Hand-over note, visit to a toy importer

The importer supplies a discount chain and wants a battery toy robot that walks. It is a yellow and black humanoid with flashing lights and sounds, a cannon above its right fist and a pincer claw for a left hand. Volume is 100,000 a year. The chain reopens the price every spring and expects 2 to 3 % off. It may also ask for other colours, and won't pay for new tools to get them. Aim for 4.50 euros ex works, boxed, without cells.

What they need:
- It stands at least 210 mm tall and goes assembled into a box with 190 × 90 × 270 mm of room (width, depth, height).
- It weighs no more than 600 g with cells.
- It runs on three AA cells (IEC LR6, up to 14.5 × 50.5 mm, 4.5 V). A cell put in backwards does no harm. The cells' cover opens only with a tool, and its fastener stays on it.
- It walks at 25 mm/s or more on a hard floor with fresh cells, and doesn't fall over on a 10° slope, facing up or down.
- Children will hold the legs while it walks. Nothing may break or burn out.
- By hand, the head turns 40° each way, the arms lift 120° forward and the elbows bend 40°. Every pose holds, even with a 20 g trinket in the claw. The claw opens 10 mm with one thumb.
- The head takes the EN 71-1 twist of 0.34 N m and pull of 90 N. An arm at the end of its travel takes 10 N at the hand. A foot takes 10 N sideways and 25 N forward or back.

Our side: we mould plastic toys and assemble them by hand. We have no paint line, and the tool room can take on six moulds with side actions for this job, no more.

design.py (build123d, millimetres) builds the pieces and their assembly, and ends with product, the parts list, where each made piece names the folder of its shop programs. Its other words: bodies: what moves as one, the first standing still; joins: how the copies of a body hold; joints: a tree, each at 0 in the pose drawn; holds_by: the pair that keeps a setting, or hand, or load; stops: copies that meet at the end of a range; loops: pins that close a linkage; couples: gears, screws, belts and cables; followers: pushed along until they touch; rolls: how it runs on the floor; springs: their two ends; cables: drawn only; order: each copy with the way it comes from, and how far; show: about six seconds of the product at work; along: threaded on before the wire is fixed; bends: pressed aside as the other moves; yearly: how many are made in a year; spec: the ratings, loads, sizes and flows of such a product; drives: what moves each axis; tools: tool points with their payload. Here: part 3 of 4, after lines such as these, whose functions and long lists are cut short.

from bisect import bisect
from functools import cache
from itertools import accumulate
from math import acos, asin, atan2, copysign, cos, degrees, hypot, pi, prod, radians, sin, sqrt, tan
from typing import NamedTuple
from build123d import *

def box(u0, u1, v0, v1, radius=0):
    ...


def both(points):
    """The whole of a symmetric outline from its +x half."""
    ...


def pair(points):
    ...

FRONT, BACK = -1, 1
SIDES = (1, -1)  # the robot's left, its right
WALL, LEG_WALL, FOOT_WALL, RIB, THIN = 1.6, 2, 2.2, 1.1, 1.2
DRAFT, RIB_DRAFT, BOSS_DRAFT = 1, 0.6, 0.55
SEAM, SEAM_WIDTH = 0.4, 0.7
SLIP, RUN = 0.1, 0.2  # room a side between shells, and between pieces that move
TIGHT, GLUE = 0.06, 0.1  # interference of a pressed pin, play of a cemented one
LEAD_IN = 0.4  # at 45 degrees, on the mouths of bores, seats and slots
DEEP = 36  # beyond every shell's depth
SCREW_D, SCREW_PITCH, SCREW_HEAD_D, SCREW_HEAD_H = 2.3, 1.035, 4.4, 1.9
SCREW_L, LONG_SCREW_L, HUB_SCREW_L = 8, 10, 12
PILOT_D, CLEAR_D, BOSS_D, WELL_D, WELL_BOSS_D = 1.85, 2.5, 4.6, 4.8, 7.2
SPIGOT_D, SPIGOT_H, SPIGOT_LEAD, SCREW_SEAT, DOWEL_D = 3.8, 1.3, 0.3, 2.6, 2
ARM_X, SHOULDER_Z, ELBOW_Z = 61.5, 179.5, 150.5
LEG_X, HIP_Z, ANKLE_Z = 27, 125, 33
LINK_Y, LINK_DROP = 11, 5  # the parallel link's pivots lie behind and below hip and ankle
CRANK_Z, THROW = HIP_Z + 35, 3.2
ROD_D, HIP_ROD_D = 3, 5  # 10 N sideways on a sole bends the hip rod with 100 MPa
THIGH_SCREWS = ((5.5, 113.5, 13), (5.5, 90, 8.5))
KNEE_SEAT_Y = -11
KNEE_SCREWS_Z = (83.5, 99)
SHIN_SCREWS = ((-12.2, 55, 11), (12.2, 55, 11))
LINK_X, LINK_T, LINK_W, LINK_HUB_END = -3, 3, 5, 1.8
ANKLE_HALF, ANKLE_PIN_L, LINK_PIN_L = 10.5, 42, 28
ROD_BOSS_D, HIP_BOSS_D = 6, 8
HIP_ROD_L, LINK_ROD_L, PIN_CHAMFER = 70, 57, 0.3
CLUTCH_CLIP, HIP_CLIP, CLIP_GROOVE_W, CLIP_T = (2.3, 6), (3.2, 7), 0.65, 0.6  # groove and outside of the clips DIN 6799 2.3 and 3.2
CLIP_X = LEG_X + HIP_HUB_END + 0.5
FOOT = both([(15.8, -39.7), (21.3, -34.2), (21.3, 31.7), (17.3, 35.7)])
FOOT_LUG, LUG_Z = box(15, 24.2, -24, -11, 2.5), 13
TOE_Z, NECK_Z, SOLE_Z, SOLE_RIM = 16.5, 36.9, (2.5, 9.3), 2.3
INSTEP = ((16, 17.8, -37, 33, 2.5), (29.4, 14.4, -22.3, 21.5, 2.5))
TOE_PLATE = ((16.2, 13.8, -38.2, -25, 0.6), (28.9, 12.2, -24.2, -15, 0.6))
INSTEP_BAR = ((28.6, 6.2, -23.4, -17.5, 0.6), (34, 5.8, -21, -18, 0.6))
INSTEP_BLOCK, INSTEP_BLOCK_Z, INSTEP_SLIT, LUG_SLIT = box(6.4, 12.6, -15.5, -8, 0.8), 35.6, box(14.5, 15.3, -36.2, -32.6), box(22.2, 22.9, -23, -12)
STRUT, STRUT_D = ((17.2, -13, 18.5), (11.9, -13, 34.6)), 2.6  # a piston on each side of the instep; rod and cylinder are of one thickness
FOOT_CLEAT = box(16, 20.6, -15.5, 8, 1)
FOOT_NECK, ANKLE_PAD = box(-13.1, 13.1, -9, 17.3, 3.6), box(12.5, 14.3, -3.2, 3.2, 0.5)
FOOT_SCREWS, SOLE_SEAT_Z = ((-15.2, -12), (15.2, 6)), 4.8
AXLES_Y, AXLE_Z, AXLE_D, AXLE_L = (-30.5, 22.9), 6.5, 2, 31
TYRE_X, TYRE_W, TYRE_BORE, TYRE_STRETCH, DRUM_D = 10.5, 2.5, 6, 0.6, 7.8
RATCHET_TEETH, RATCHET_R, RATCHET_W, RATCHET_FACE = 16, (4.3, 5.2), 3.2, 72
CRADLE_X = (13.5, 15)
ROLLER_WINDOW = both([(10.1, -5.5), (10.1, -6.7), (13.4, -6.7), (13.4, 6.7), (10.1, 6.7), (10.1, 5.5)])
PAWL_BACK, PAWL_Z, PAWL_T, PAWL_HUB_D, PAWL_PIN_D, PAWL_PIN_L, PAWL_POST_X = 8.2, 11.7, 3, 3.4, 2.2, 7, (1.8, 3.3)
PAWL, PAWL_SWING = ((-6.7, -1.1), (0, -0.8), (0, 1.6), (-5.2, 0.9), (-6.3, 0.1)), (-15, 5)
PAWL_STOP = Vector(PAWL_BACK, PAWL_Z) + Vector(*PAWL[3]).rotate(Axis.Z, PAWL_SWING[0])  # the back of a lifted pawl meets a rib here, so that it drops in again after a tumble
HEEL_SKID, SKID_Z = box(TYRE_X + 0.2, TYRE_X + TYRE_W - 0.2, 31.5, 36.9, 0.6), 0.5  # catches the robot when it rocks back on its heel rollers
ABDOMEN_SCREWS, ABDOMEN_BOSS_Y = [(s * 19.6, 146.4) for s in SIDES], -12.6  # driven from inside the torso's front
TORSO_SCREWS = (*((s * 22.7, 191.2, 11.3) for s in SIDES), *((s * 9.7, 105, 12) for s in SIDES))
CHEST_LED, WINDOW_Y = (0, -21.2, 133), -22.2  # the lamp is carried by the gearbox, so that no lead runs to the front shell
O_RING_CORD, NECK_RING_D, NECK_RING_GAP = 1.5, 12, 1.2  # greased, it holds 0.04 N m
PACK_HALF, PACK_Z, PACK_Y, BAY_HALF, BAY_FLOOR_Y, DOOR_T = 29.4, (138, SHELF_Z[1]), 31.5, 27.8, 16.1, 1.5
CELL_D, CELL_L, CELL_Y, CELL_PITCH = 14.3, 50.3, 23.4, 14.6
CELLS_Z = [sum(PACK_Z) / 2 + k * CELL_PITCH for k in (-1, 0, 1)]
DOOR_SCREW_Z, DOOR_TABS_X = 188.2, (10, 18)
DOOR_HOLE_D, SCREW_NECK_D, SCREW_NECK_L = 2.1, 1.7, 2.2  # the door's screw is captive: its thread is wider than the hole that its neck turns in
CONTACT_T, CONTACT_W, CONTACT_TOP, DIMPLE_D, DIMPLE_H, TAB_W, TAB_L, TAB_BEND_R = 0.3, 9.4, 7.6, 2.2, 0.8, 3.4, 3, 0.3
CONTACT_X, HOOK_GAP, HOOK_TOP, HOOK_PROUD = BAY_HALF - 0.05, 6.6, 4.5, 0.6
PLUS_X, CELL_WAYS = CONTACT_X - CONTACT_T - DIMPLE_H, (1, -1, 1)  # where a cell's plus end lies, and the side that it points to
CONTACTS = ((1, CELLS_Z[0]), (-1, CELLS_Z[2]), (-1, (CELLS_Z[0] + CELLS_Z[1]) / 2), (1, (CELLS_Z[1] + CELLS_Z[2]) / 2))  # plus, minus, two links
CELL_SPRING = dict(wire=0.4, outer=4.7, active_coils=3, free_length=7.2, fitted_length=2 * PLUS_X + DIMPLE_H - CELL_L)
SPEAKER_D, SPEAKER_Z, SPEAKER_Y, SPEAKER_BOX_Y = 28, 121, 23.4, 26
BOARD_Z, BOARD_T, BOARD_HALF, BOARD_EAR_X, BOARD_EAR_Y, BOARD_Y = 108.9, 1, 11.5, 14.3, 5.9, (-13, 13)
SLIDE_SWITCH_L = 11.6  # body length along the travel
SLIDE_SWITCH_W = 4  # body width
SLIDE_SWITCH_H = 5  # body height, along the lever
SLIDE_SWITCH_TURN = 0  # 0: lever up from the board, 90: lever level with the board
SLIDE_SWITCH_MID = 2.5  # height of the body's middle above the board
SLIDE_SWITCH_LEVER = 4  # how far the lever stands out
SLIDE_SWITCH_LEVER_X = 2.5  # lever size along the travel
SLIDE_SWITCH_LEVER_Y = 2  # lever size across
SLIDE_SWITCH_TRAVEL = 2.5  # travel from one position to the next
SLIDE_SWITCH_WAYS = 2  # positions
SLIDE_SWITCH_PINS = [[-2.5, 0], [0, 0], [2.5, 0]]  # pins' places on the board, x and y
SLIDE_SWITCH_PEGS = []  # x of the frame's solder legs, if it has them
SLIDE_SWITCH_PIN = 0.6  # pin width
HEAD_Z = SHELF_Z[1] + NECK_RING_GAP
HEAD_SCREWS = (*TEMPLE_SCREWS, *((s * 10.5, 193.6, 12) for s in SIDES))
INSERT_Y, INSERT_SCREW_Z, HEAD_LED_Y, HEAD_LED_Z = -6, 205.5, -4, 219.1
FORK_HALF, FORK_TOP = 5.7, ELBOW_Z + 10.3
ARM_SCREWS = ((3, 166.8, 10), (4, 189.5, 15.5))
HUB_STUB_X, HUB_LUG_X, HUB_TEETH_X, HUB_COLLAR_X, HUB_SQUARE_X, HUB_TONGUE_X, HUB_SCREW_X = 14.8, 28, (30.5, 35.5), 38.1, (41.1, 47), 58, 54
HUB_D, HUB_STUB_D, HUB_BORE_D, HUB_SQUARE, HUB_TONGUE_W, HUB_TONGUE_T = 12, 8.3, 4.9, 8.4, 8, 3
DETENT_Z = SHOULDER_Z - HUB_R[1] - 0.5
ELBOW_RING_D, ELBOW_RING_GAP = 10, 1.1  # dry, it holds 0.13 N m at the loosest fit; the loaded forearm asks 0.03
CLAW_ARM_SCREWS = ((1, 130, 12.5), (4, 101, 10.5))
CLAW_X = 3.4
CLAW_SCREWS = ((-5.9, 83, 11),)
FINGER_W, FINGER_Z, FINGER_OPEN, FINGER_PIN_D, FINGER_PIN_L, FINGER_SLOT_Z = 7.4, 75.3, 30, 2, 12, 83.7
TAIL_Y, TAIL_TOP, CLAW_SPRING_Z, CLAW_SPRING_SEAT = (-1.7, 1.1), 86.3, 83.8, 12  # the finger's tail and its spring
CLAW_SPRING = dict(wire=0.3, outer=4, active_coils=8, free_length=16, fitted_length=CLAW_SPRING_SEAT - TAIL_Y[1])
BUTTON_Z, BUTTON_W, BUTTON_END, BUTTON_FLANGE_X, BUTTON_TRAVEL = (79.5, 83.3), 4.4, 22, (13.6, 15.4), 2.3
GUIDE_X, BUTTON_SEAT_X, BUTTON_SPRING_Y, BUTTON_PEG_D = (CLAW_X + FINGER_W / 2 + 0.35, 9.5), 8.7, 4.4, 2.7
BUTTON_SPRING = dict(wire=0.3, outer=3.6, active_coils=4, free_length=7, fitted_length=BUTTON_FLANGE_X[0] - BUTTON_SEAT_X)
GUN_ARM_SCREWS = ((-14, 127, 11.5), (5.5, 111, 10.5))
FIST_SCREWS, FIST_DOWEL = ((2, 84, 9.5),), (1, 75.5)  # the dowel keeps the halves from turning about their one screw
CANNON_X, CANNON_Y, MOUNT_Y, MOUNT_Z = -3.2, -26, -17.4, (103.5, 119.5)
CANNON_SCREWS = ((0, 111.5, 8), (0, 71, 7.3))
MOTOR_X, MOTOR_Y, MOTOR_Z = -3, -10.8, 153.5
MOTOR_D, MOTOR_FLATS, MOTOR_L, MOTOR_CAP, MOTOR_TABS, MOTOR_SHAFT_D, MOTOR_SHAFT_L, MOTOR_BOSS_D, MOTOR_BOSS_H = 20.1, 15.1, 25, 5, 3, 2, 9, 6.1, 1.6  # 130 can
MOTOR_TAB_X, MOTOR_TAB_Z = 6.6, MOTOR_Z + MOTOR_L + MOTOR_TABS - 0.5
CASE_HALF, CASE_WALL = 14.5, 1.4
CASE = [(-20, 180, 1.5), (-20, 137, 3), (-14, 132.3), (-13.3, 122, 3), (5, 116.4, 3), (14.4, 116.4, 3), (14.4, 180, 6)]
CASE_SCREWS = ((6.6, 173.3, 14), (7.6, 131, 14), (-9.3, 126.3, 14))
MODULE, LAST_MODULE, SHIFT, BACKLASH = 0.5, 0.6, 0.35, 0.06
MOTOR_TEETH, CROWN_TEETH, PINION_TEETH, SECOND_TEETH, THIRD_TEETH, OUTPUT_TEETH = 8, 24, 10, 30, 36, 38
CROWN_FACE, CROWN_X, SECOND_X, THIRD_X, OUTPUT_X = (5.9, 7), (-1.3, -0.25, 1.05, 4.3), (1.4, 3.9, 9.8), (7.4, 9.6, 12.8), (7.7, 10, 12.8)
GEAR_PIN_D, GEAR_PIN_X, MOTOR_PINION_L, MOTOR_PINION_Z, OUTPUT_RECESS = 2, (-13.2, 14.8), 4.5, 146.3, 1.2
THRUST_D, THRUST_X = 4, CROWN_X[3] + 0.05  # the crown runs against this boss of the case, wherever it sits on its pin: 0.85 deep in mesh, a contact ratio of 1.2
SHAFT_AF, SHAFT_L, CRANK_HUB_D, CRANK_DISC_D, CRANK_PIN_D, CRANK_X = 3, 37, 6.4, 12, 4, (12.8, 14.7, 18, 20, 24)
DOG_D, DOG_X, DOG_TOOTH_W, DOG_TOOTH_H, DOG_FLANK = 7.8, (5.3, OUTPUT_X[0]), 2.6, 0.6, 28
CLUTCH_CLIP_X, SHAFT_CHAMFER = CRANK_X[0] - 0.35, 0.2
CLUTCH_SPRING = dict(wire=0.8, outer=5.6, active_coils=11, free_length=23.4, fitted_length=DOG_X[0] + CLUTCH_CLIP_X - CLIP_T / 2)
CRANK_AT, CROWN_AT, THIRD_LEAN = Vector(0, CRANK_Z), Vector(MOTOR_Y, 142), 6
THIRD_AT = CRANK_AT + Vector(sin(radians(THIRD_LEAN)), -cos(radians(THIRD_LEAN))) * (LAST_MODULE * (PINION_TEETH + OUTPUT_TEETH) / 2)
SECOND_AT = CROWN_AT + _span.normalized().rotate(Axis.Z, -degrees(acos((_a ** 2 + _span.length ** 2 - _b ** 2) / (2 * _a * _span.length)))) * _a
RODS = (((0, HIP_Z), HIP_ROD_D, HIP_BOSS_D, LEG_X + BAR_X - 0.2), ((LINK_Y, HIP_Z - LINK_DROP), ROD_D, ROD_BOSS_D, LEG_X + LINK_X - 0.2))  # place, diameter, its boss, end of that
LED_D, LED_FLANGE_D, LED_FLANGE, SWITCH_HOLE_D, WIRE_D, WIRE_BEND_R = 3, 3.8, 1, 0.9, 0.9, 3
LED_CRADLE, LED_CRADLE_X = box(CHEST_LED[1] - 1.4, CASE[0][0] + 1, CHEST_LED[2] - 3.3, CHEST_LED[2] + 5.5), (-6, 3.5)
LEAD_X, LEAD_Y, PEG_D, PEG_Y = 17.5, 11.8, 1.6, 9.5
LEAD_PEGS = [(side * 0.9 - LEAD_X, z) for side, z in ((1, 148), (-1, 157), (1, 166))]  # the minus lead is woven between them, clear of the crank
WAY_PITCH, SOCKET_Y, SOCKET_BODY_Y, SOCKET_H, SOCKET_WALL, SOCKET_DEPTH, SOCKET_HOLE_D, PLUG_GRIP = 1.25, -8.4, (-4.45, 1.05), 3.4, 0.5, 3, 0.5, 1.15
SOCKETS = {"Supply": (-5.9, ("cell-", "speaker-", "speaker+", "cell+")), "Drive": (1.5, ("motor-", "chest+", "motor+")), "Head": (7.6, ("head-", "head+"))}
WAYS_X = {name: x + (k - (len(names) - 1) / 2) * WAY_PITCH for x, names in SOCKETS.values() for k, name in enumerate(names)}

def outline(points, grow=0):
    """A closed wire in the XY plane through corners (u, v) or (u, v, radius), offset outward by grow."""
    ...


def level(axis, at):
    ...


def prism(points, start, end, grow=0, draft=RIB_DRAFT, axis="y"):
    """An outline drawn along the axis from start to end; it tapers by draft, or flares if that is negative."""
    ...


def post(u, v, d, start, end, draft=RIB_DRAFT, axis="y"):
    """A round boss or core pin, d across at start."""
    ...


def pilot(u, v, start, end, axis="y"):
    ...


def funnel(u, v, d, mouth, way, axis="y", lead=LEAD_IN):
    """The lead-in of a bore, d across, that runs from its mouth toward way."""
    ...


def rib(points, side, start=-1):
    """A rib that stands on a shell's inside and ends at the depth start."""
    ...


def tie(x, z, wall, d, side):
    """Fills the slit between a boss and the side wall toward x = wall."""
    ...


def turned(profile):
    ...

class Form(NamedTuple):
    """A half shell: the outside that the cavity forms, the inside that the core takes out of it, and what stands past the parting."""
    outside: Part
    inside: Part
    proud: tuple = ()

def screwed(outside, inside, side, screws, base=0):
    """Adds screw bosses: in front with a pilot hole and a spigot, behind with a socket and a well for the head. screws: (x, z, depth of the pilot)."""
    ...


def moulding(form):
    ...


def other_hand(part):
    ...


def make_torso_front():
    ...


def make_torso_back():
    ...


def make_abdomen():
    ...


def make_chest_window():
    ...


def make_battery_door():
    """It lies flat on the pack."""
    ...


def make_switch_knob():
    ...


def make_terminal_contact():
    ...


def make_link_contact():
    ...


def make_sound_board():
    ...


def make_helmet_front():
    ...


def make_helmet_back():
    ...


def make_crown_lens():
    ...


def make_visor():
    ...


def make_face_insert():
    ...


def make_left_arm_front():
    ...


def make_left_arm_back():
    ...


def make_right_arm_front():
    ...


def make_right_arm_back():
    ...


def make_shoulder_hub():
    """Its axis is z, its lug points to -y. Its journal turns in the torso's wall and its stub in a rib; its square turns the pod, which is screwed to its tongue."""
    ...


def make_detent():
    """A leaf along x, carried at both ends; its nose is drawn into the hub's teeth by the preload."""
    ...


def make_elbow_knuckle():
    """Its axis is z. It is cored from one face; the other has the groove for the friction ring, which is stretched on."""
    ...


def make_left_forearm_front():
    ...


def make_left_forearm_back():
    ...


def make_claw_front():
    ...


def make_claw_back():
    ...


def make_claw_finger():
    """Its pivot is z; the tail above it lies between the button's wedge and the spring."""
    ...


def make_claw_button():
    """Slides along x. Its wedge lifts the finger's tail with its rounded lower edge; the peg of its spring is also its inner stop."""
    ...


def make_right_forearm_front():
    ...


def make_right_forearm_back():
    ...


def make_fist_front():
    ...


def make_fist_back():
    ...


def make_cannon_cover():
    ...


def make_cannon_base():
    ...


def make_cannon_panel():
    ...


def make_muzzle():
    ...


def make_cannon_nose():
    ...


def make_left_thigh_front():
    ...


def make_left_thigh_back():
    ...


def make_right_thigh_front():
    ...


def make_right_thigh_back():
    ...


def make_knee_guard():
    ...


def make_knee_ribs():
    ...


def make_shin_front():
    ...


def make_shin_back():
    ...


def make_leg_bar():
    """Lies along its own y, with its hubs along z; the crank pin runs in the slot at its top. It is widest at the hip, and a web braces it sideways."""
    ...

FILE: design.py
def pin_bore(x, y, d, low, high, grip=6):
    """A bore along z that grips the knurl in the middle of a pin, is relieved toward both ends, and is countersunk there."""
    mid, r = (low + high) / 2, d / 2
    ends = [[(r - TIGHT / 2, mid + s * grip / 2), (r + 0.06, mid + s * (grip / 2 + 0.3)), (r + 0.2, end - s * LEAD_IN), (r + 0.2 + 2 * LEAD_IN, end + s * LEAD_IN), (0, end + s * LEAD_IN)]
            for s, end in ((-1, low), (1, high))]
    return Pos(x, y) * turned(ends[0][::-1] + ends[1])


def make_parallel_link():
    top, foot = HIP_Z - LINK_DROP, ANKLE_Z - LINK_DROP
    with BuildPart() as link:
        with BuildSketch(Plane.XY.offset(LINK_X)):
            with Locations((0, (top + foot) / 2)):
                Rectangle(LINK_W, top - foot)
        extrude(amount=LINK_T)
        add(post(0, top, ROD_BOSS_D, LINK_X, LINK_HUB_END, axis="z"))
        add([post(0, foot, ROD_BOSS_D + 0.2, LINK_X, end, axis="z") for end in (-ANKLE_HALF, ANKLE_HALF)])
        add([post(0, top, ROD_D + 0.15, LINK_X, LINK_HUB_END, 0, "z"), funnel(0, top, ROD_D + 0.15, LINK_X, 1, "z")], mode=Mode.SUBTRACT)
        add(pin_bore(0, foot, ROD_D, -ANKLE_HALF, ANKLE_HALF), mode=Mode.SUBTRACT)
    return link.part


# Feet

def slope(low, high):
    """A body between two rectangles (z, half width, front y, rear y, corner radius)."""
    return Solid.make_loft([level("z", z) * outline(box(-half, half, front, rear, radius)) for z, half, front, rear, radius in (low, high)], ruled=True)


def foot_body(inset):
    (z0, *base), (z1, *crest) = INSTEP
    shrunk = lambda half, front, rear, radius: (half - inset, front + inset, rear - inset, max(radius - inset, 0.5))
    rim = AXLE_Z - bool(inset)
    with BuildPart() as body:
        add(prism(FOOT, rim, TOE_Z - inset, -inset, DRAFT, "z"))
        add(prism(FOOT_LUG, rim, LUG_Z - inset, -inset, DRAFT, "z"))
        add(slope((z0 - inset, *shrunk(*base)), (z1 - inset, *shrunk(*crest))))
        add(prism(FOOT_NECK, z1 - 4, NECK_Z + bool(inset), -inset, DRAFT, "z"))
    return body.part

@cache
def foot():
    with BuildPart() as outside:
        add(foot_body(0))
        add([slope(*plate) for plate in (TOE_PLATE, INSTEP_BAR)])
        add([prism(points, TOE_Z - 0.5, TOE_Z + 3, draft=8, axis="z") for points in pair(FOOT_CLEAT)])
        add([prism(points, INSTEP[1][0] - 0.5, INSTEP_BLOCK_Z, draft=DRAFT, axis="z") for block in (INSTEP_BLOCK, ANKLE_PAD) for points in pair(block)])
        for low, high in (map(Vector, ends) for ends in pair(STRUT)):
            add(Solid.make_cylinder(STRUT_D / 2, (high - low).length, Plane(low, z_dir=high - low)))
        add([prism(points, TOE_Z, TOE_Z + 8, draft=-RIB_DRAFT, axis="z") - foot_body(SEAM) for points in pair(INSTEP_SLIT)], mode=Mode.SUBTRACT)
        add(prism(LUG_SLIT, LUG_Z - SEAM, LUG_Z + 1, axis="z"), mode=Mode.SUBTRACT)
    with BuildPart() as inside:
        add(foot_body(FOOT_WALL))
        add([prism(points, INSTEP[1][0] - 3, INSTEP_BLOCK_Z - WALL, -WALL, DRAFT, "z") for points in pair(box(6.4, 12.4, -15.5, -8))])
        add([post(x, y, BOSS_D, AXLE_Z - 2, DEEP, -BOSS_DRAFT, "z") for x, y in FOOT_SCREWS], mode=Mode.SUBTRACT)
        for y in AXLES_Y:
            add([prism(points, AXLE_Z - 2, DEEP, draft=-RIB_DRAFT, axis="z") for points in pair(box(*CRADLE_X, y - 3, y + 3))], mode=Mode.SUBTRACT)
            add([prism(points, PAWL_Z, DEEP, draft=-RIB_DRAFT, axis="z") for points in pair(pawl_post(y))], mode=Mode.SUBTRACT)
            add(prism(box(-PAWL_POST_X[1], PAWL_POST_X[1], y + PAWL_STOP.X - WALL / 2, y + PAWL_STOP.X + WALL / 2), PAWL_STOP.Y, DEEP, draft=-RIB_DRAFT, axis="z"), mode=Mode.SUBTRACT)
        add([seat for y in AXLES_Y for seat in roller_seats(y)])
        add([pilot(x, y, AXLE_Z - 1, TOE_Z - 2, "z") for x, y in FOOT_SCREWS])
    return Form(outside.part, inside.part)


def pawl_post(y):
    return box(*PAWL_POST_X, y + PAWL_BACK - 2.1, y + PAWL_BACK + 2.1)


def roller_seats(y):
    """The bearings of an axle and of its pawl, half in the sole and half in the upper."""
    return [post(y, AXLE_Z, AXLE_D + RUN, -AXLE_L / 2 - 0.3, AXLE_L / 2 + 0.3, 0, "x"), post(y + PAWL_BACK, PAWL_Z, PAWL_PIN_D + RUN, -PAWL_PIN_L / 2 - 1, PAWL_PIN_L / 2 + 1, 0, "x")]


def foot_pin_holes(start, end):
    return Compound([post(y, z, ROD_D + 0.15, start, end, 0, "x") for y, z in ((0, ANKLE_Z), (LINK_Y, ANKLE_Z - LINK_DROP))])


def make_left_foot():
    with BuildPart() as upper:
        add(moulding(foot()))
        add(foot_pin_holes(-20, 20), mode=Mode.SUBTRACT)
    return upper.part


def make_right_foot():
    return other_hand(make_left_foot())


@cache
def sole():
    low, top = SOLE_Z
    with BuildPart() as outside:
        add([prism(points, top, low + 1.2, SOLE_RIM, DRAFT, "z") for points in (FOOT, FOOT_LUG)])
        add([prism(points, low + 1.2, low, SOLE_RIM - 0.1, 35, "z") for points in (FOOT, FOOT_LUG)])
        add([prism(points, low, SKID_Z, draft=3, axis="z") for points in pair(HEEL_SKID)])
        add([post(x, y, WELL_D, SOLE_SEAT_Z, 0, -BOSS_DRAFT, "z") for x, y in FOOT_SCREWS], mode=Mode.SUBTRACT)
    with BuildPart() as inside:
        add([prism(points, top + 1, low + FOOT_WALL, 0.25, DRAFT, "z") for points in (FOOT, FOOT_LUG)])
        add([post(x, y, WELL_BOSS_D, AXLE_Z, 0, -BOSS_DRAFT, "z") for x, y in FOOT_SCREWS], mode=Mode.SUBTRACT)
        for y in AXLES_Y:
            add([prism(points, AXLE_Z, 0, draft=-RIB_DRAFT, axis="z") for points in pair(box(*CRADLE_X, y - 3, y + 3))], mode=Mode.SUBTRACT)
            add(roller_seats(y)[0])
            add(prism([(x, y + v) for x, v in ROLLER_WINDOW], low + FOOT_WALL + 0.5, 0, axis="z"))
        add([post(x, y, CLEAR_D, AXLE_Z + 1, SOLE_SEAT_Z - 0.5, 0, "z") for x, y in FOOT_SCREWS])
    posts = [prism(points, PAWL_Z, low + FOOT_WALL, draft=-RIB_DRAFT, axis="z") - roller_seats(y)[1] for y in AXLES_Y for points in pair(pawl_post(y))]
    return Form(outside.part, inside.part, tuple(posts))


def make_left_sole():
    return moulding(sole())


def make_right_sole():
    return other_hand(make_left_sole())


def make_ratchet_drum():
    pitch = 360 / RATCHET_TEETH
    corners = [(r * cos(radians(RATCHET_FACE + k * pitch)), r * sin(radians(RATCHET_FACE + k * pitch))) for k in range(RATCHET_TEETH) for r in RATCHET_R]
    with BuildPart() as drum:
        for s in SIDES:
            add(prism(corners, 0, s * RATCHET_W / 2, draft=DRAFT, axis="z"))
            add(post(0, 0, DRUM_D, s * RATCHET_W / 2, s * TYRE_X, axis="z"))
            add(post(0, 0, TYRE_BORE + TYRE_STRETCH, s * TYRE_X, s * (TYRE_X + TYRE_W + SLIP), axis="z"))
        add(pin_bore(0, 0, AXLE_D, -TYRE_X - TYRE_W - SLIP, TYRE_X + TYRE_W + SLIP, 8), mode=Mode.SUBTRACT)
    return drum.part


def make_tyre():
    with BuildPart() as tyre:
        Cylinder(AXLE_Z, TYRE_W)
        Hole(TYRE_BORE / 2)
    return tyre.part


def make_pawl():
    with BuildPart() as pawl:
        with BuildSketch():
            Polygon(*PAWL, align=None)
            Circle(PAWL_HUB_D / 2)
        extrude(amount=PAWL_T / 2, both=True)
        Cylinder(PAWL_PIN_D / 2, PAWL_PIN_L)
    return pawl.part


def clip_groove(z, clip):
    return turned([p[:2] for p in box(clip[0] / 2, clip[1] / 2, z - CLIP_GROOVE_W / 2, z + CLIP_GROOVE_W / 2)])


def steel_pin(d, length, grooves=()):
    """Cut from wire, with both ends chamfered, and knurled where the plastic grips it."""
    with BuildPart() as pin:
        Cylinder(d / 2, length)
        chamfer(pin.edges().filter_by(GeomType.CIRCLE), PIN_CHAMFER)
        for z in grooves:
            add(clip_groove(z, HIP_CLIP), mode=Mode.SUBTRACT)
    return pin.part


def make_axle():
    return steel_pin(AXLE_D, AXLE_L)


def make_ankle_pin():
    return steel_pin(ROD_D, ANKLE_PIN_L)


def make_link_pin():
    return steel_pin(ROD_D, LINK_PIN_L)


def make_hip_rod():
    return steel_pin(HIP_ROD_D, HIP_ROD_L, (-CLIP_X, CLIP_X))


def make_link_rod():
    return steel_pin(ROD_D, LINK_ROD_L)


# Gearbox. Its halves are drawn parting at y = 0 like the shells, and stand turned a quarter round in the robot

def led_seat():
    """The room of the chest lamp, with a groove for its flange and a slot for its legs."""
    x, y, z = CHEST_LED
    return [post(MOTOR_X - x, z, LED_D + SLIP, y - 2, y, 0, "x"), post(MOTOR_X - x, z, LED_FLANGE_D + RUN, y - SLIP, y + LED_FLANGE + SLIP, 0, "x"),
            prism(box(y + LED_FLANGE, y + 3, z - 0.5, z + 0.5), MOTOR_X - x - LED_D / 2 - SLIP, MOTOR_X - x + LED_D / 2 + SLIP, draft=0)]


@cache
def gearbox(side):
    own = lambda x: MOTOR_X - x  # a place across the robot, along this piece's y
    wall = own(-side * CASE_HALF)
    floor = wall - side * CASE_WALL
    pin_end = own(GEAR_PIN_X[side == FRONT]) + side * RUN
    shafts = [tuple(at)[:2] for at in (CROWN_AT, SECOND_AT, THIRD_AT)]
    mouths = [own(THRUST_X) if side == FRONT else floor - 2.4, floor - side * 2.4, floor - 2.4 * (side == BACK)]  # of the holes for the gears' pins
    top = MOTOR_Z + MOTOR_L
    with BuildPart() as outside:
        add(prism(CASE, 0, wall))
        add([post(*at, boss, own(-side * end), wall - side, -BOSS_DRAFT) for at, _, boss, end in RODS])
        add([post(*at, d + 0.16, wall + side * 1.6, side * DEEP, -BOSS_DRAFT) for at, d, *_ in RODS], mode=Mode.SUBTRACT)
        add([funnel(*at, d + 0.2, own(-side * end), -side, lead=0.3) for at, d, _, end in RODS], mode=Mode.SUBTRACT)
        add(prism(LED_CRADLE, 0, own(LED_CRADLE_X[side == FRONT])))
        if side == FRONT:
            add([post(*at, BOSS_D, pin_end - THIN, wall + 1, -DRAFT) for at in shafts])
    with BuildPart() as inside:
        add(prism(CASE, -side, floor, -CASE_WALL))
        add([post(*at, THRUST_D if mouth == own(THRUST_X) else BOSS_D, mouth, wall, -DRAFT) for at, mouth in zip(shafts, mouths) if mouth != floor], mode=Mode.SUBTRACT)
        add(tie(*CASE_SCREWS[-1][:2], -DEEP, BOSS_D, side), mode=Mode.SUBTRACT)
        add(rib(box(-25, MOTOR_Y + (6.5 if side == BACK else 0.3), MOTOR_Z - 1.3, MOTOR_Z - 0.15), side), mode=Mode.SUBTRACT)  # the motor stands on it
        if side == BACK:
            add(rib(box(MOTOR_Y + MOTOR_FLATS / 2 + 0.15, MOTOR_Y + MOTOR_FLATS / 2 + 0.15 + RIB, CRANK_Z + 5, top + 1), side), mode=Mode.SUBTRACT)
        add([post(MOTOR_Y, 0, MOTOR_BOSS_D + SLIP, low, low + 3.5, 0, "z") for low in (MOTOR_Z - 3, top - 1)])
        add(prism(box(MOTOR_Y - 1.4, MOTOR_Y + 1.4, top - 1, top + 3), -side, side * 7.3, draft=0))  # for the motor's terminals
        add([post(*at, GEAR_PIN_D + 0.15, pin_end, side * 5, -BOSS_DRAFT) for at in shafts])
        add([funnel(*at, GEAR_PIN_D + 0.25, mouth, side) for at, mouth in zip(shafts, mouths)])
        add(post(0, CRANK_Z, CRANK_HUB_D + RUN, floor - side, wall + side, 0))
        add([post(*at, d - TIGHT if side == BACK else d + 0.15, floor - side, wall + side * 2, 0) for at, d, *_ in RODS])
        add([funnel(*at, d, floor, side, lead=0.3) for at, d, *_ in RODS])
        if side == FRONT:  # the halves of the lamp's cradle meet on the lamp's axis
            add([prism(LED_CRADLE, 1, own(CHEST_LED[0]), 1, 0) - prism(CASE, 0, wall), *led_seat()])
    form = screwed(outside.part, inside.part, side, CASE_SCREWS)
    return form._replace(proud=(prism(LED_CRADLE, 0, own(CHEST_LED[0])).cut(prism(CASE, 0, -wall, SLIP, 0), *led_seat()),)) if side == BACK else form


def make_gearbox_left():
    return moulding(gearbox(FRONT))


def make_gearbox_right():
    return moulding(gearbox(BACK))


def spur(module, teeth, shift, low, high, addendum=1.0):
    """Involute teeth between two levels, one of them on +x."""
    pitch, alpha = module * teeth / 2, radians(20)
    base, root, tip = pitch * cos(alpha), pitch + module * (shift - 1.25), pitch + module * (shift + addendum)
    involute = lambda angle: tan(angle) - angle
    half = lambda r: (module * (pi / 2 + 2 * shift * tan(alpha)) - BACKLASH) / (2 * pitch) + involute(alpha) - involute(acos(min(base / r, 1)))
    start = max(base, root)
    with BuildPart() as gear:
        with BuildSketch(Plane.XY.offset(low)):
            edges = []
            for k in range(teeth):
                at = lambda r, s, n=k: (r * cos(2 * pi * n / teeth + s * half(r)), r * sin(2 * pi * n / teeth + s * half(r)))
                for s in SIDES:
                    edges.append(Edge.make_three_point_arc(at(start, s), at(0.6 * start + 0.4 * tip, s), at(tip, s)))
                    edges += [Edge.make_line(at(root, s), at(start, s))] if root < start else []
                edges += [Edge.make_line(at(tip, -1), at(tip, 1)), Edge.make_line(at(root, 1), at(root, -1, k + 1))]
            make_face(edges)
        extrude(amount=high - low)
    return gear.part


def make_motor_pinion():
    with BuildPart() as pinion:
        add(spur(MODULE, MOTOR_TEETH, SHIFT + 0.1, 0, MOTOR_PINION_L, 0.75))
        add(post(0, 0, MOTOR_SHAFT_D - 0.04, 0, MOTOR_PINION_L, 0, "z"), mode=Mode.SUBTRACT)
    return pinion.part


def make_crown_gear():
    tips, face, back, end = CROWN_X
    sections = [Plane.YZ.offset(r) * outline(both([(root / 2, face), (tip / 2, tips)])) for r, root, tip in zip(CROWN_FACE, (1.02, 1.6), (0.3, 0.12))]
    with BuildPart() as gear:
        add([post(0, 0, 2 * CROWN_FACE[1] + 0.2, face, back, 0, "z"), post(0, 0, 4, face, face - 2.5, 0, "z")])
        with PolarLocations(0, CROWN_TEETH):
            add(Solid.make_loft(sections, ruled=True))
        add(spur(MODULE, PINION_TEETH, SHIFT, back, end, 0.9))
        add(post(0, 0, GEAR_PIN_D - TIGHT, face - 2.5, end, 0, "z"), mode=Mode.SUBTRACT)
    return gear.part


def compound_gear(teeth, pinion_module, levels):
    low, step, high = levels
    with BuildPart() as gear:
        add([spur(MODULE, teeth, -SHIFT, low, step), spur(pinion_module, PINION_TEETH, SHIFT, step, high, 0.9)])
        add(post(0, 0, MODULE * (teeth - 8), low, low + 0.9, 0, "z") - post(0, 0, 4.6, low, step, 0, "z"), mode=Mode.SUBTRACT)
        add(post(0, 0, GEAR_PIN_D - TIGHT, low, high, 0, "z"), mode=Mode.SUBTRACT)
    return gear.part


def make_second_gear():
    return compound_gear(SECOND_TEETH, MODULE, SECOND_X)


def make_third_gear():
    return compound_gear(THIRD_TEETH, LAST_MODULE, THIRD_X)


def dog_teeth(grow):
    ridge = both([(DOG_TOOTH_W / 2, DOG_X[1]), (DOG_TOOTH_W / 2 - DOG_TOOTH_H / tan(radians(DOG_FLANK)), DOG_X[1] + DOG_TOOTH_H)])
    return [prism(ridge, -DOG_D, DOG_D, grow, 0, axis) for axis in "xy"]


def make_output_gear():
    """Turns loose on the crankshaft, against a clip; the dog's teeth lie in the grooves of its hub."""
    hub, low, high = OUTPUT_X
    with BuildPart() as gear:
        add([spur(LAST_MODULE, OUTPUT_TEETH, -SHIFT, low, high), post(0, 0, DOG_D, hub, low, 0, "z")])
        add(post(0, 0, LAST_MODULE * (OUTPUT_TEETH - 8), high, high - OUTPUT_RECESS, 0, "z") - post(0, 0, DOG_D - 0.8, low, high, 0, "z"), mode=Mode.SUBTRACT)
        add([*dog_teeth(0.02), post(0, 0, SHAFT_AF / cos(pi / 6) + 0.15, hub, high, 0, "z"), post(0, 0, DOG_D, CLUTCH_CLIP_X - CLIP_T / 2, high, 0, "z")], mode=Mode.SUBTRACT)
    return gear.part


def hexagon(across_flats, low, high):
    with BuildPart() as bar:
        with BuildSketch(Plane.XY.offset(low)):
            RegularPolygon(across_flats / 2, 6, major_radius=False)
        extrude(amount=high - low)
    return bar.part


def make_clutch_dog():
    low, high = DOG_X
    with BuildPart() as dog:
        add([post(0, 0, DOG_D, low, high, 0, "z"), *dog_teeth(0)])
        add(post(0, 0, DOG_D, low, high + 1, 0, "z"), mode=Mode.INTERSECT)
        add(hexagon(SHAFT_AF + 0.15, low, high + 1), mode=Mode.SUBTRACT)
    return dog.part


def make_crank():
    hub, shoulder, disc, face, pin = CRANK_X
    with BuildPart() as crank:
        add([post(0, 0, CRANK_HUB_D, hub, shoulder, 0, "z"), post(0, 0, CRANK_HUB_D + 1.4, shoulder, disc, -DRAFT, "z"), post(0, 0, CRANK_DISC_D, disc, face, 0, "z")])
        add(post(0, THROW, CRANK_PIN_D, face, pin, axis="z"))
        chamfer(crank.edges().sort_by(Axis.Z)[-1], LEAD_IN)
        chamfer(crank.edges().sort_by(Axis.Z)[0], 0.3)
        fillet(crank.edges().filter_by_position(Axis.Z, face, face).sort_by(SortBy.LENGTH)[0], 0.5)
        add([hexagon(SHAFT_AF - TIGHT, hub, SHAFT_L / 2), funnel(0, 0, SHAFT_AF, hub, 1, "z")], mode=Mode.SUBTRACT)
    return crank.part


def make_crankshaft():
    r, half = SHAFT_AF / 2 - SHAFT_CHAMFER, SHAFT_L / 2
    with BuildPart() as shaft:
        add(hexagon(SHAFT_AF, -half, half))
        add(turned(((0, -half), (r, -half), (r + 1, 1 - half), (r + 1, half - 1), (r, half), (0, half))), mode=Mode.INTERSECT)
        add([clip_groove(s * CLUTCH_CLIP_X, CLUTCH_CLIP) for s in SIDES], mode=Mode.SUBTRACT)
    return shaft.part


def make_gear_pin():
    return steel_pin(GEAR_PIN_D, GEAR_PIN_X[1] - GEAR_PIN_X[0])


def coil(spring):
    with BuildPart() as tube:
        with BuildSketch():
            Circle(spring["outer"] / 2)
            Circle(spring["outer"] / 2 - spring["wire"], mode=Mode.SUBTRACT)
        extrude(amount=spring["fitted_length"])
    return tube.part


def make_clutch_spring():
    return coil(CLUTCH_SPRING)


def make_claw_spring():
    return coil(CLAW_SPRING)


def make_button_spring():
    return coil(BUTTON_SPRING)


def make_cell_spring():
    return coil(CELL_SPRING)


# Bought parts

def make_motor():
    with BuildPart() as motor:
        for less, top, length in ((0, 0, MOTOR_L - MOTOR_CAP), (1, MOTOR_CAP - MOTOR_L, MOTOR_CAP)):  # steel can, plastic end cap
            with BuildSketch(Plane.XY.offset(top)):
                Circle((MOTOR_D - less) / 2)
                Rectangle(MOTOR_D + 1, MOTOR_FLATS - less, mode=Mode.INTERSECT)
            extrude(amount=-length)
        fillet(motor.faces().sort_by(Axis.Z)[-1].edges(), 0.9)
        add([post(0, 0, MOTOR_BOSS_D, 0, MOTOR_BOSS_H, 0, "z"), post(0, 0, MOTOR_BOSS_D, -MOTOR_L, -MOTOR_L - MOTOR_TABS / 2, 0, "z")])
        Cylinder(MOTOR_SHAFT_D / 2 + 0.02, 2 * MOTOR_BOSS_H + 2, mode=Mode.SUBTRACT)
        with Locations(*((s * MOTOR_TAB_X, 0, -MOTOR_L - MOTOR_TABS / 2) for s in SIDES)):
            Box(0.4, 2, MOTOR_TABS)
    return motor.part


def make_motor_shaft():
    with BuildPart() as shaft:
        add(post(0, 0, MOTOR_SHAFT_D, -MOTOR_BOSS_H - 0.9, MOTOR_SHAFT_L, 0, "z"))
        chamfer(shaft.edges().group_by(Axis.Z)[-1], 0.2)
    return shaft.part


def make_motor_capacitor():
    """A ceramic disc, its two leads bent out to the motor's terminals."""
    with BuildPart() as capacitor:
        with Locations((0, -4.5)):
            Cylinder(2.2, 1.6)
        fillet(capacitor.edges().filter_by(GeomType.CIRCLE), 0.6)
        for points in pair([(1, -4.7), (MOTOR_TAB_X - 0.2, -2), (MOTOR_TAB_X - 0.2, 0.8), (MOTOR_TAB_X - 0.7, 0.8), (MOTOR_TAB_X - 0.7, -1.7), (1, -4.1)]):
            add(prism(points, -0.25, 0.25, draft=0, axis="z"))
    return capacitor.part


def make_speaker():
    r = SPEAKER_D / 2
    with BuildPart() as speaker:
        add(turned(((0, -1), (4.8, -2), (r - 2.8, -0.4), (r - 2, -0.4), (r - 2, 0), (r, 0), (r, -1.1), (r - 2.3, -1.1), (r - 2.6, -3.1), (6.75, -3.1), (6.75, -4.6), (6.3, -5), (0, -5))))
        with Locations((0, -8.9, -3.4)):
            Box(5.2, 3.6, 0.6)  # solder pads
    return speaker.part


def make_slide_switch_body():
    run = SLIDE_SWITCH_TRAVEL * (SLIDE_SWITCH_WAYS - 1)
    with BuildPart() as body:
        with Locations(Location((0, 0, SLIDE_SWITCH_MID), (SLIDE_SWITCH_TURN, 0, 0))):
            Box(SLIDE_SWITCH_L - 0.4, SLIDE_SWITCH_W - 0.4, SLIDE_SWITCH_H)  # base
            with Locations((0, 0, 0.4)):
                Box(SLIDE_SWITCH_L, SLIDE_SWITCH_W, SLIDE_SWITCH_H - 0.8)  # steel frame folded round it
            with Locations((0, 0, SLIDE_SWITCH_H / 2)):
                Box(SLIDE_SWITCH_LEVER_X + run + 0.2, SLIDE_SWITCH_LEVER_Y + 0.2, 2, mode=Mode.SUBTRACT)
        with Locations(*[(x, y, -1.2) for x, y in SLIDE_SWITCH_PINS]):
            Box(SLIDE_SWITCH_PIN, 0.4, 4)
        for x in SLIDE_SWITCH_PEGS:
            with Locations((x, 0, -1)):
                Box(0.3, 1.1, 4)
    return body.part


def make_slide_switch_lever():
    with BuildPart() as lever:  # drawn at the -x end of its travel
        with Locations(Location((-SLIDE_SWITCH_TRAVEL * (SLIDE_SWITCH_WAYS - 1) / 2, 0, SLIDE_SWITCH_MID), (SLIDE_SWITCH_TURN, 0, 0))):
            with Locations((0, 0, SLIDE_SWITCH_H / 2 - 0.95)):
                Box(SLIDE_SWITCH_LEVER_X, SLIDE_SWITCH_LEVER_Y, SLIDE_SWITCH_LEVER + 0.95, align=(Align.CENTER, Align.CENTER, Align.MIN))
    return lever.part


def plug_nose(ways, grow=0):
    """What a plug puts into its socket, where friction locks it; the two ribs on top key it."""
    half, (mouth, _) = (ways - 1) * WAY_PITCH / 2 + 1, SOCKET_BODY_Y
    section = both([(half, SOCKET_WALL), (half, SOCKET_H - SOCKET_WALL), (half - 0.5, SOCKET_H - SOCKET_WALL), (half - 0.5, SOCKET_H - SOCKET_WALL - 0.4)])
    return prism(section, mouth, mouth + SOCKET_DEPTH, grow, 0)


def socket_body(ways, start, end):
    half = (ways - 1) * WAY_PITCH / 2 + 1 + SOCKET_WALL
    return prism(box(-half, half, 0, SOCKET_H), start, end, draft=0)


def make_socket(ways):
    with BuildPart() as socket:
        add(socket_body(ways, *SOCKET_BODY_Y))
        add(plug_nose(ways), mode=Mode.SUBTRACT)
        with GridLocations(WAY_PITCH, 0, ways, 1):
            Box(0.32, 0.32, 2.3, align=(Align.CENTER, Align.CENTER, Align.MAX))
    return socket.part


def make_plug(ways):
    with BuildPart() as plug:
        add([plug_nose(ways, TIGHT / 2), socket_body(ways, SOCKET_BODY_Y[0], SOCKET_BODY_Y[0] - PLUG_GRIP)])
    return plug.part


def make_led():
    with BuildPart() as led:
        add([post(0, 0, LED_FLANGE_D, 0, LED_FLANGE, 0, "z"), post(0, 0, LED_D, LED_FLANGE, 5.16, 0, "z")])
        fillet(led.edges().sort_by(Axis.Z)[-1], 1.45)
        with Locations((-1.25, 0, -2), (1.25, 0, -2)):
            Box(0.5, 0.5, 4)
    return led.part


def make_cell():
    r = CELL_D / 2
    return turned(((0, 0), (r - 0.4, 0), (r, 0.5), (r, CELL_L - 1.7), (r - 0.4, CELL_L - 1.2), (2.55, CELL_L - 1.2), (2.55, CELL_L), (0, CELL_L)))


def make_screw(length=SCREW_L, neck=0):
    r, head = SCREW_D / 2, SCREW_HEAD_D / 2
    shank = [(r, -neck), (SCREW_NECK_D / 2, -neck), (SCREW_NECK_D / 2, 0)] if neck else [(r, 0)]
    with BuildPart() as screw:
        add(turned(((0, -length), (0.25, -length), (r, 1.84 - length), *shank, (head, 0), (head, 1.1), (1.45, SCREW_HEAD_H), (0, SCREW_HEAD_H))))
        with Locations((0, 0, SCREW_HEAD_H)):
            Box(2.4, 0.6, 2, mode=Mode.SUBTRACT)
            Box(0.6, 2.4, 2, mode=Mode.SUBTRACT)
    return screw.part


def make_o_ring(bore):
    with BuildPart() as ring:
        Torus((bore + O_RING_CORD) / 2, O_RING_CORD / 2)
    return ring.part


def make_clip(groove_d, outside):
    gap = 0.42 * groove_d  # half of it
    with BuildPart() as clip:
        with BuildSketch():
            Circle(outside / 2)
            Circle(groove_d / 2, mode=Mode.SUBTRACT)
            Polygon((0, gap), (0.3 * groove_d, gap), (outside / 2 + 0.2, gap + 0.35), (outside / 2 + 0.2, -gap - 0.35), (0.3 * groove_d, -gap), (0, -gap), align=None, mode=Mode.SUBTRACT)
        extrude(amount=CLIP_T)
    return clip.part


def make_finger_pin():
    with BuildPart() as pin:
        add(post(0, 0, FINGER_PIN_D, 0, FINGER_PIN_L, 0, "z"))
        chamfer(pin.edges().filter_by(GeomType.CIRCLE), 0.2)
    return pin.part


# Places

REARWARD, FORWARD = Rot(-90, 0, 0), Rot(90, 0, 0)  # where a piece's own z points
LEFT_ARM, RIGHT_ARM, CANNON_PLACE = Pos(ARM_X, 0), Pos(-ARM_X, 0), Pos(CANNON_X - ARM_X, CANNON_Y)
LEGS, GEARBOX_PLACE = [Pos(s * LEG_X, 0) for s in SIDES], Pos(MOTOR_X, 0) * Rot(0, 0, 90)
ROLLERS = [(s * LEG_X, y) for s in SIDES for y in AXLES_Y]
SWITCH_PLACE = Location(Plane((0, 0, BOARD_Z), x_dir=(0, -1, 0), z_dir=(0, 0, -1)))
SOCKET_PLACES, WAYS = {name: Pos(x, SOCKET_Y, BOARD_Z + BOARD_T) for name, (x, _) in SOCKETS.items()}, {name: len(leads) for name, (_, leads) in SOCKETS.items()}


def crosswise(x, y, z, turn=0, side=1):
    """A piece's own z across the robot, toward that side, and its own y upward."""
    return Pos(x, y, z) * Rot(0, 0, 90 - 90 * side) * Location(Plane.YZ) * Rot(0, 0, turn)


def from_behind(screws, seat=SCREW_SEAT, side=1):
    return [Pos(side * x, seat, z) * REARWARD for x, z, *_ in screws]


def in_bay(side, z):
    return Location(Plane((side * CONTACT_X, CELL_Y, z), x_dir=(0, 0, side), z_dir=(-side, 0, 0)))


def meshed(wheel_at, wheel_teeth, wheel_turn, pinion_at):
    """The angle at which a pinion's teeth lie in its wheel's gaps."""
    line = degrees(atan2((pinion_at - wheel_at).Y, (pinion_at - wheel_at).X))
    return line + 180 - (180 - wheel_teeth * (line - wheel_turn)) / PINION_TEETH


THIRD_TURN = meshed(CRANK_AT, OUTPUT_TEETH, 0, THIRD_AT)
SECOND_TURN = meshed(THIRD_AT, THIRD_TEETH, THIRD_TURN, SECOND_AT)
CROWN_TURN = meshed(SECOND_AT, SECOND_TEETH, SECOND_TURN, CROWN_AT)
MOTOR_TURN = (180 - CROWN_TEETH * (CROWN_TURN - 90)) / MOTOR_TEETH

if __name__ == "__main__":
    screw, long_screw, hub_screw = make_screw(), make_screw(LONG_SCREW_L), make_screw(HUB_SCREW_L)
    cell, led, elbow_ring, clutch_clip, hip_clip = make_cell(), make_led(), make_o_ring(ELBOW_RING_D), make_clip(*CLUTCH_CLIP), make_clip(*HIP_CLIP)
    terminal, link_contact, hub, detent, knuckle = make_terminal_contact(), make_link_contact(), make_shoulder_hub(), make_detent(), make_elbow_knuckle()
    guard, ribs, shin_front, shin_back, bar, link = make_knee_guard(), make_knee_ribs(), make_shin_front(), make_shin_back(), make_leg_bar(), make_parallel_link()
    drum, axle, tyre, pawl, ankle_pin, link_pin = make_ratchet_drum(), make_axle(), make_tyre(), make_pawl(), make_ankle_pin(), make_link_pin()
    crank, gear_pin, cell_spring = make_crank(), make_gear_pin(), make_cell_spring()
    assembly = Compound(children=[
        Location() * make_torso_back(),  # Torso back-1
        Location() * make_torso_front(),  # Torso front-1
        *[place * screw for place in from_behind(TORSO_SCREWS)],  # Torso screw
        Location() * make_abdomen(),  # Abdomen-1
        *[place * screw for place in from_behind(ABDOMEN_SCREWS, ABDOMEN_BOSS_Y + WALL)],  # Abdomen screw
        Location() * make_chest_window(),  # Chest window-1
        Pos(CHEST_LED) * FORWARD * Pos(0, 0, -LED_FLANGE) * led,  # Chest LED-1
        Location() * make_battery_door(),  # Battery door-1
        Pos(0, PACK_Y + DOOR_T, DOOR_SCREW_Z) * REARWARD * make_screw(LONG_SCREW_L, SCREW_NECK_L),  # Door screw-1
        *[crosswise(s * (PLUS_X - CELL_L), CELL_Y, z, side=s) * cell for s, z in zip(CELL_WAYS, CELLS_Z)],  # Cell
        *[in_bay(-s, z) * Pos(0, 0, CONTACT_T) * cell_spring for s, z in zip(CELL_WAYS, CELLS_Z)],  # Cell spring
        *[in_bay(s, z) * terminal for s, z in CONTACTS[:2]],  # Terminal contact
        *[in_bay(s, z) * link_contact for s, z in CONTACTS[2:]],  # Link contact
        Pos(0, SPEAKER_Y, SPEAKER_Z) * REARWARD * Rot(0, 0, 180) * make_speaker(),  # Speaker-1
        Pos(0, 0, BOARD_Z) * make_sound_board(),  # Sound board-1
        SOCKET_PLACES["Supply"] * make_socket(WAYS["Supply"]),  # Supply socket-1
        SOCKET_PLACES["Supply"] * make_plug(WAYS["Supply"]),  # Supply plug-1
        SOCKET_PLACES["Drive"] * make_socket(WAYS["Drive"]),  # Drive socket-1
        SOCKET_PLACES["Drive"] * make_plug(WAYS["Drive"]),  # Drive plug-1
        SOCKET_PLACES["Head"] * make_socket(WAYS["Head"]),  # Head socket-1
        SOCKET_PLACES["Head"] * make_plug(WAYS["Head"]),  # Head plug-1
        SWITCH_PLACE * make_slide_switch_body(),  # Switch-1
        SWITCH_PLACE * make_slide_switch_lever(),  # Switch lever-1
        Pos(0, SLIDE_SWITCH_TRAVEL / 2) * make_switch_knob(),  # Switch knob-1

        GEARBOX_PLACE * make_gearbox_right(),  # Gearbox right-1
        GEARBOX_PLACE * make_gearbox_left(),  # Gearbox left-1
        *[GEARBOX_PLACE * place * screw for place in from_behind(CASE_SCREWS)],  # Gearbox screw
        Pos(MOTOR_X, MOTOR_Y, MOTOR_Z) * Rot(180, 0, 0) * make_motor(),  # Motor-1
        Pos(MOTOR_X, MOTOR_Y, MOTOR_Z) * Rot(180, 0, 0) * make_motor_shaft(),  # Motor shaft-1
        Pos(MOTOR_X, MOTOR_Y, MOTOR_TAB_Z) * make_motor_capacitor(),  # Motor capacitor-1
        Pos(MOTOR_X, MOTOR_Y, MOTOR_PINION_Z) * Rot(0, 0, MOTOR_TURN) * make_motor_pinion(),  # Motor pinion-1
        crosswise(0, CROWN_AT.X, CROWN_AT.Y, CROWN_TURN) * make_crown_gear(),  # Crown gear-1
        crosswise(0, SECOND_AT.X, SECOND_AT.Y, SECOND_TURN) * make_second_gear(),  # Second gear-1
        crosswise(0, THIRD_AT.X, THIRD_AT.Y, THIRD_TURN) * make_third_gear(),  # Third gear-1
        *[crosswise(sum(GEAR_PIN_X) / 2, at.X, at.Y) * gear_pin for at in (CROWN_AT, SECOND_AT, THIRD_AT)],  # Gear pin
        crosswise(0, 0, CRANK_Z) * make_output_gear(),  # Output gear-1
        crosswise(0, 0, CRANK_Z) * make_clutch_dog(),  # Clutch dog-1
        crosswise(CLIP_T / 2 - CLUTCH_CLIP_X, 0, CRANK_Z) * make_clutch_spring(),  # Clutch spring-1
        *[crosswise(s * CLUTCH_CLIP_X - CLIP_T / 2, 0, CRANK_Z) * clutch_clip for s in SIDES],  # Clutch clip
        crosswise(0, 0, CRANK_Z) * make_crankshaft(),  # Crankshaft-1
        *[crosswise(0, 0, CRANK_Z, 90 - 90 * s, s) * crank for s in SIDES],  # Crank
        crosswise(0, 0, HIP_Z) * make_hip_rod(),  # Hip rod-1
        crosswise(0, LINK_Y, HIP_Z - LINK_DROP) * make_link_rod(),  # Link rod-1
        *[crosswise(s * CLIP_X - CLIP_T / 2, 0, HIP_Z) * hip_clip for s in SIDES],  # Hip clip

        Location() * make_helmet_front(),  # Helmet front-1
        Location() * make_helmet_back(),  # Helmet back-1
        Location() * make_crown_lens(),  # Crown lens-1
        Location() * make_visor(),  # Visor-1
        Location() * make_face_insert(),  # Face insert-1
        Pos(0, HEAD_LED_Y, HEAD_LED_Z) * FORWARD * Pos(0, 0, -LED_FLANGE) * led,  # Visor LED-1
        Pos(0, INSERT_Y, INSERT_SCREW_Z) * REARWARD * long_screw,  # Face screw-1
        *[place * screw for place in from_behind(HEAD_SCREWS)],  # Helmet screw
        Pos(0, 0, HEAD_Z - NECK_RING_GAP / 2) * make_o_ring(NECK_RING_D),  # Neck ring-1

        *[crosswise(0, 0, SHOULDER_Z, side=s) * hub for s in SIDES],  # Shoulder hub
        *[crosswise(s * sum(HUB_TEETH_X) / 2, 0, DETENT_Z) * detent for s in SIDES],  # Detent

        LEFT_ARM * make_left_arm_front(),  # Left arm front-1
        LEFT_ARM * make_left_arm_back(),  # Left arm back-1
        RIGHT_ARM * make_right_arm_front(),  # Right arm front-1
        RIGHT_ARM * make_right_arm_back(),  # Right arm back-1
        *[Pos(s * ARM_X, 0) * place * screw for s in SIDES for place in from_behind(ARM_SCREWS, side=s)],  # Arm screw
        *[Pos(s * HUB_SCREW_X, HUB_TONGUE_T / 2 + WALL, SHOULDER_Z) * REARWARD * hub_screw for s in SIDES],  # Hub screw
        *[crosswise(s * ARM_X, 0, ELBOW_Z) * knuckle for s in SIDES],  # Elbow knuckle
        *[crosswise(s * ARM_X + FORK_HALF - ELBOW_RING_GAP / 2, 0, ELBOW_Z) * elbow_ring for s in SIDES],  # Elbow ring

        LEFT_ARM * make_left_forearm_front(),  # Left forearm front-1
        LEFT_ARM * make_left_forearm_back(),  # Left forearm back-1
        *[LEFT_ARM * place * screw for place in from_behind(CLAW_ARM_SCREWS)],  # Left forearm screw
        LEFT_ARM * make_claw_front(),  # Claw front-1
        LEFT_ARM * make_claw_back(),  # Claw back-1
        *[LEFT_ARM * place * screw for place in from_behind(CLAW_SCREWS)],  # Claw screw
        LEFT_ARM * crosswise(CLAW_X, 0, FINGER_Z) * make_claw_finger(),  # Claw finger-1
        LEFT_ARM * crosswise(CLAW_X - FINGER_PIN_L / 2, 0, FINGER_Z) * make_finger_pin(),  # Finger pin-1
        LEFT_ARM * Pos(0, 0, sum(BUTTON_Z) / 2) * make_claw_button(),  # Claw button-1
        LEFT_ARM * crosswise(BUTTON_SEAT_X, BUTTON_SPRING_Y, sum(BUTTON_Z) / 2) * make_button_spring(),  # Button spring-1
        LEFT_ARM * Pos(CLAW_X, TAIL_Y[1], CLAW_SPRING_Z) * REARWARD * make_claw_spring(),  # Claw spring-1

        RIGHT_ARM * make_right_forearm_front(),  # Right forearm front-1
        RIGHT_ARM * make_right_forearm_back(),  # Right forearm back-1
        *[RIGHT_ARM * place * screw for place in from_behind(GUN_ARM_SCREWS)],  # Right forearm screw
        RIGHT_ARM * make_fist_front(),  # Fist front-1
        RIGHT_ARM * make_fist_back(),  # Fist back-1
        *[RIGHT_ARM * place * screw for place in from_behind(FIST_SCREWS)],  # Fist screw
        CANNON_PLACE * make_cannon_cover(),  # Cannon cover-1
        CANNON_PLACE * make_cannon_base(),  # Cannon base-1
        CANNON_PLACE * make_cannon_panel(),  # Cannon panel-1
        CANNON_PLACE * make_muzzle(),  # Muzzle-1
        CANNON_PLACE * make_cannon_nose(),  # Cannon nose-1
        *[CANNON_PLACE * place * screw for place in from_behind(CANNON_SCREWS)],  # Cannon screw
        *[RIGHT_ARM * Pos(CANNON_X, MOUNT_Y + WALL, z) * REARWARD * screw for z in MOUNT_Z],  # Mount screw

        *[crosswise(s * LEG_X, 0, 0, side=s) * bar for s in SIDES],  # Leg bar
        *[crosswise(s * LEG_X, LINK_Y, 0, side=s) * link for s in SIDES],  # Parallel link
        *[leg * crosswise(0, 0, ANKLE_Z) * ankle_pin for leg in LEGS],  # Ankle pin
        *[leg * crosswise(0, LINK_Y, ANKLE_Z - LINK_DROP) * link_pin for leg in LEGS],  # Link pin
        LEGS[0] * make_left_thigh_front(),  # Left thigh front-1
        LEGS[0] * make_left_thigh_back(),  # Left thigh back-1
        LEGS[1] * make_right_thigh_front(),  # Right thigh front-1
        LEGS[1] * make_right_thigh_back(),  # Right thigh back-1
        *[leg * place * screw for leg, s in zip(LEGS, SIDES) for place in from_behind(THIGH_SCREWS, side=s)],  # Thigh screw
        *[leg * guard for leg in LEGS],  # Knee guard
        *[leg * ribs for leg in LEGS],  # Knee ribs
        *[leg * Pos(0, KNEE_SEAT_Y + WALL, z) * REARWARD * long_screw for leg in LEGS for z in KNEE_SCREWS_Z],  # Knee screw
        *[leg * shin_front for leg in LEGS],  # Shin front
        *[leg * shin_back for leg in LEGS],  # Shin back
        *[leg * place * screw for leg in LEGS for place in from_behind(SHIN_SCREWS)],  # Shin screw

        LEGS[0] * make_left_foot(),  # Left foot-1
        LEGS[0] * make_left_sole(),  # Left sole-1
        LEGS[1] * make_right_foot(),  # Right foot-1
        LEGS[1] * make_right_sole(),  # Right sole-1
        *[leg * Pos(s * x, y, SOLE_SEAT_Z) * Rot(180, 0, 0) * screw for leg, s in zip(LEGS, SIDES) for x, y in FOOT_SCREWS],  # Sole screw
        *[crosswise(x, y, AXLE_Z) * drum for x, y in ROLLERS],  # Ratchet drum
        *[crosswise(x, y, AXLE_Z) * axle for x, y in ROLLERS],  # Axle
        *[crosswise(x + s * (TYRE_X + TYRE_W / 2), y, AXLE_Z) * tyre for x, y in ROLLERS for s in SIDES],  # Tyre
        *[crosswise(x, y + PAWL_BACK, PAWL_Z) * pawl for x, y in ROLLERS],  # Pawl
    ])


# The product

LEFT, RIGHT, AHEAD, BEHIND, ABOVE, BELOW = [1, 0, 0], [-1, 0, 0], [0, -1, 0], [0, 1, 0], [0, 0, 1], [0, 0, -1]
HANDS = (("left", "Left", 1, 1), ("right", "Right", -1, 2))  # body, piece, side, number of the copy
ROLLER_NAMES = [f"{hand} {end}" for hand, *_ in HANDS for end in ("toe", "heel")]
HIP_SWING = degrees(asin(THROW / (CRANK_Z - HIP_Z)))
STRIDE = 4 * (HIP_Z - ANKLE_Z) * sin(radians(HIP_SWING))
STAGES = (OUTPUT_TEETH / PINION_TEETH, THIRD_TEETH / PINION_TEETH, SECOND_TEETH / PINION_TEETH, CROWN_TEETH / MOTOR_TEETH)
# On the 4.25 V that reach it, the motor turns 7200 rpm in walking, 6000 at its rated torque, and would stall at 0.18 N m on the crank
RATIO, EFFICIENCY, MOTOR_RPM, MOTOR_TORQUE, SLIP_TORQUE = prod(STAGES), 0.64, 7200, 0.0007, 0.1


def copies(name, *numbers):
    return [f"{name}-{n}" for n in numbers or (1,)]


def one(*names, number=1):
    return [f"{name}-{number}" for name in names]


def two(name, number):
    return copies(name, 2 * number - 1, 2 * number)


def made(material, finish, *names, **words):
    return {name: {"folder": name.lower().replace(" ", "_"), "material": material, "finish": finish, **words} for name in names}


def halves(*names):
    return [f"{name} {half}" for name in names for half in ("front", "back")]


def hinge(name, on, moves, at, axis=LEFT, **words):
    return {"name": name, "type": "hinge", "on": on, "moves": moves, "at": list(at), "axis": axis, **words}


def put(what, way=None, travel=45):
    return {"put": what, **({"from": way, "travel": travel} if way else {})}


def group(name, *steps):
    return {"group": name, "steps": list(steps)}


def wire(colour, *corners):
    """A lead that is bent round corners (x, y, z). What lies above the neck turns with the head."""
    path = [Vector(*corner) for corner in corners]
    ways = [(b - a).normalized() for a, b in zip(path, path[1:])]
    through = [(path[0], ways[0])]
    for corner, come, go in zip(path[1:], ways, ways[1:]):
        cut = WIRE_BEND_R * tan(radians(come.get_angle(go)) / 2)
        through += [(corner - come * cut, come), (corner + go * cut, go)]
    through.append((path[-1], ways[-1]))
    return {"d": WIRE_D, "finish": f"{colour} plastic", "through": [["head" if at.Z > HEAD_Z else "torso", *([round(v, 2) for v in u] for u in (at, way))] for at, way in through]}


def from_plug(name, rise):
    """A lead leaves its plug forward, and rises to that height."""
    x, y, z = WAYS_X[name], SOCKET_Y + SOCKET_BODY_Y[0] - PLUG_GRIP, BOARD_Z + BOARD_T + SOCKET_H / 2
    return (x, y, z), (x, y - WIRE_BEND_R - RUN, z), (x, y - WIRE_BEND_R - RUN, rise)


def under_gearbox(name):
    return *from_plug(name, 117.9), (WAYS_X[name], -6, 117.9), (WAYS_X[name], 1, 114.8)


def behind_gearbox(s, z):
    weave = [(x - copysign(PEG_D / 2 + WIRE_D / 2 + SLIP, x + LEAD_X), LEAD_Y, height) for x, height in LEAD_PEGS if s < 0]
    tab = (s * (CONTACT_X - TAB_L), BAY_FLOOR_Y - WALL - CONTACT_T - WIRE_D / 2, z)
    return (s * 7.8, 16.3, 114.8), (s * 10.5, 16.3, 133.5), (s * (LEAD_X - 0.5), 15.3, 136), (s * LEAD_X, 10.5, 140), *weave, (s * LEAD_X, LEAD_Y, z), tab


def before_gearbox(x):
    return (x, CASE[0][0] - 1.3, 136), (x, CASE[0][0] - 1.3, MOTOR_TAB_Z + 0.3)


def roller_group(name, n):
    return group(f"{name} roller", put(one("Ratchet drum", number=n)), put(one("Axle", number=n), LEFT), *(put([tyre], way, 8) for tyre, way in zip(two("Tyre", n), (LEFT, RIGHT))))
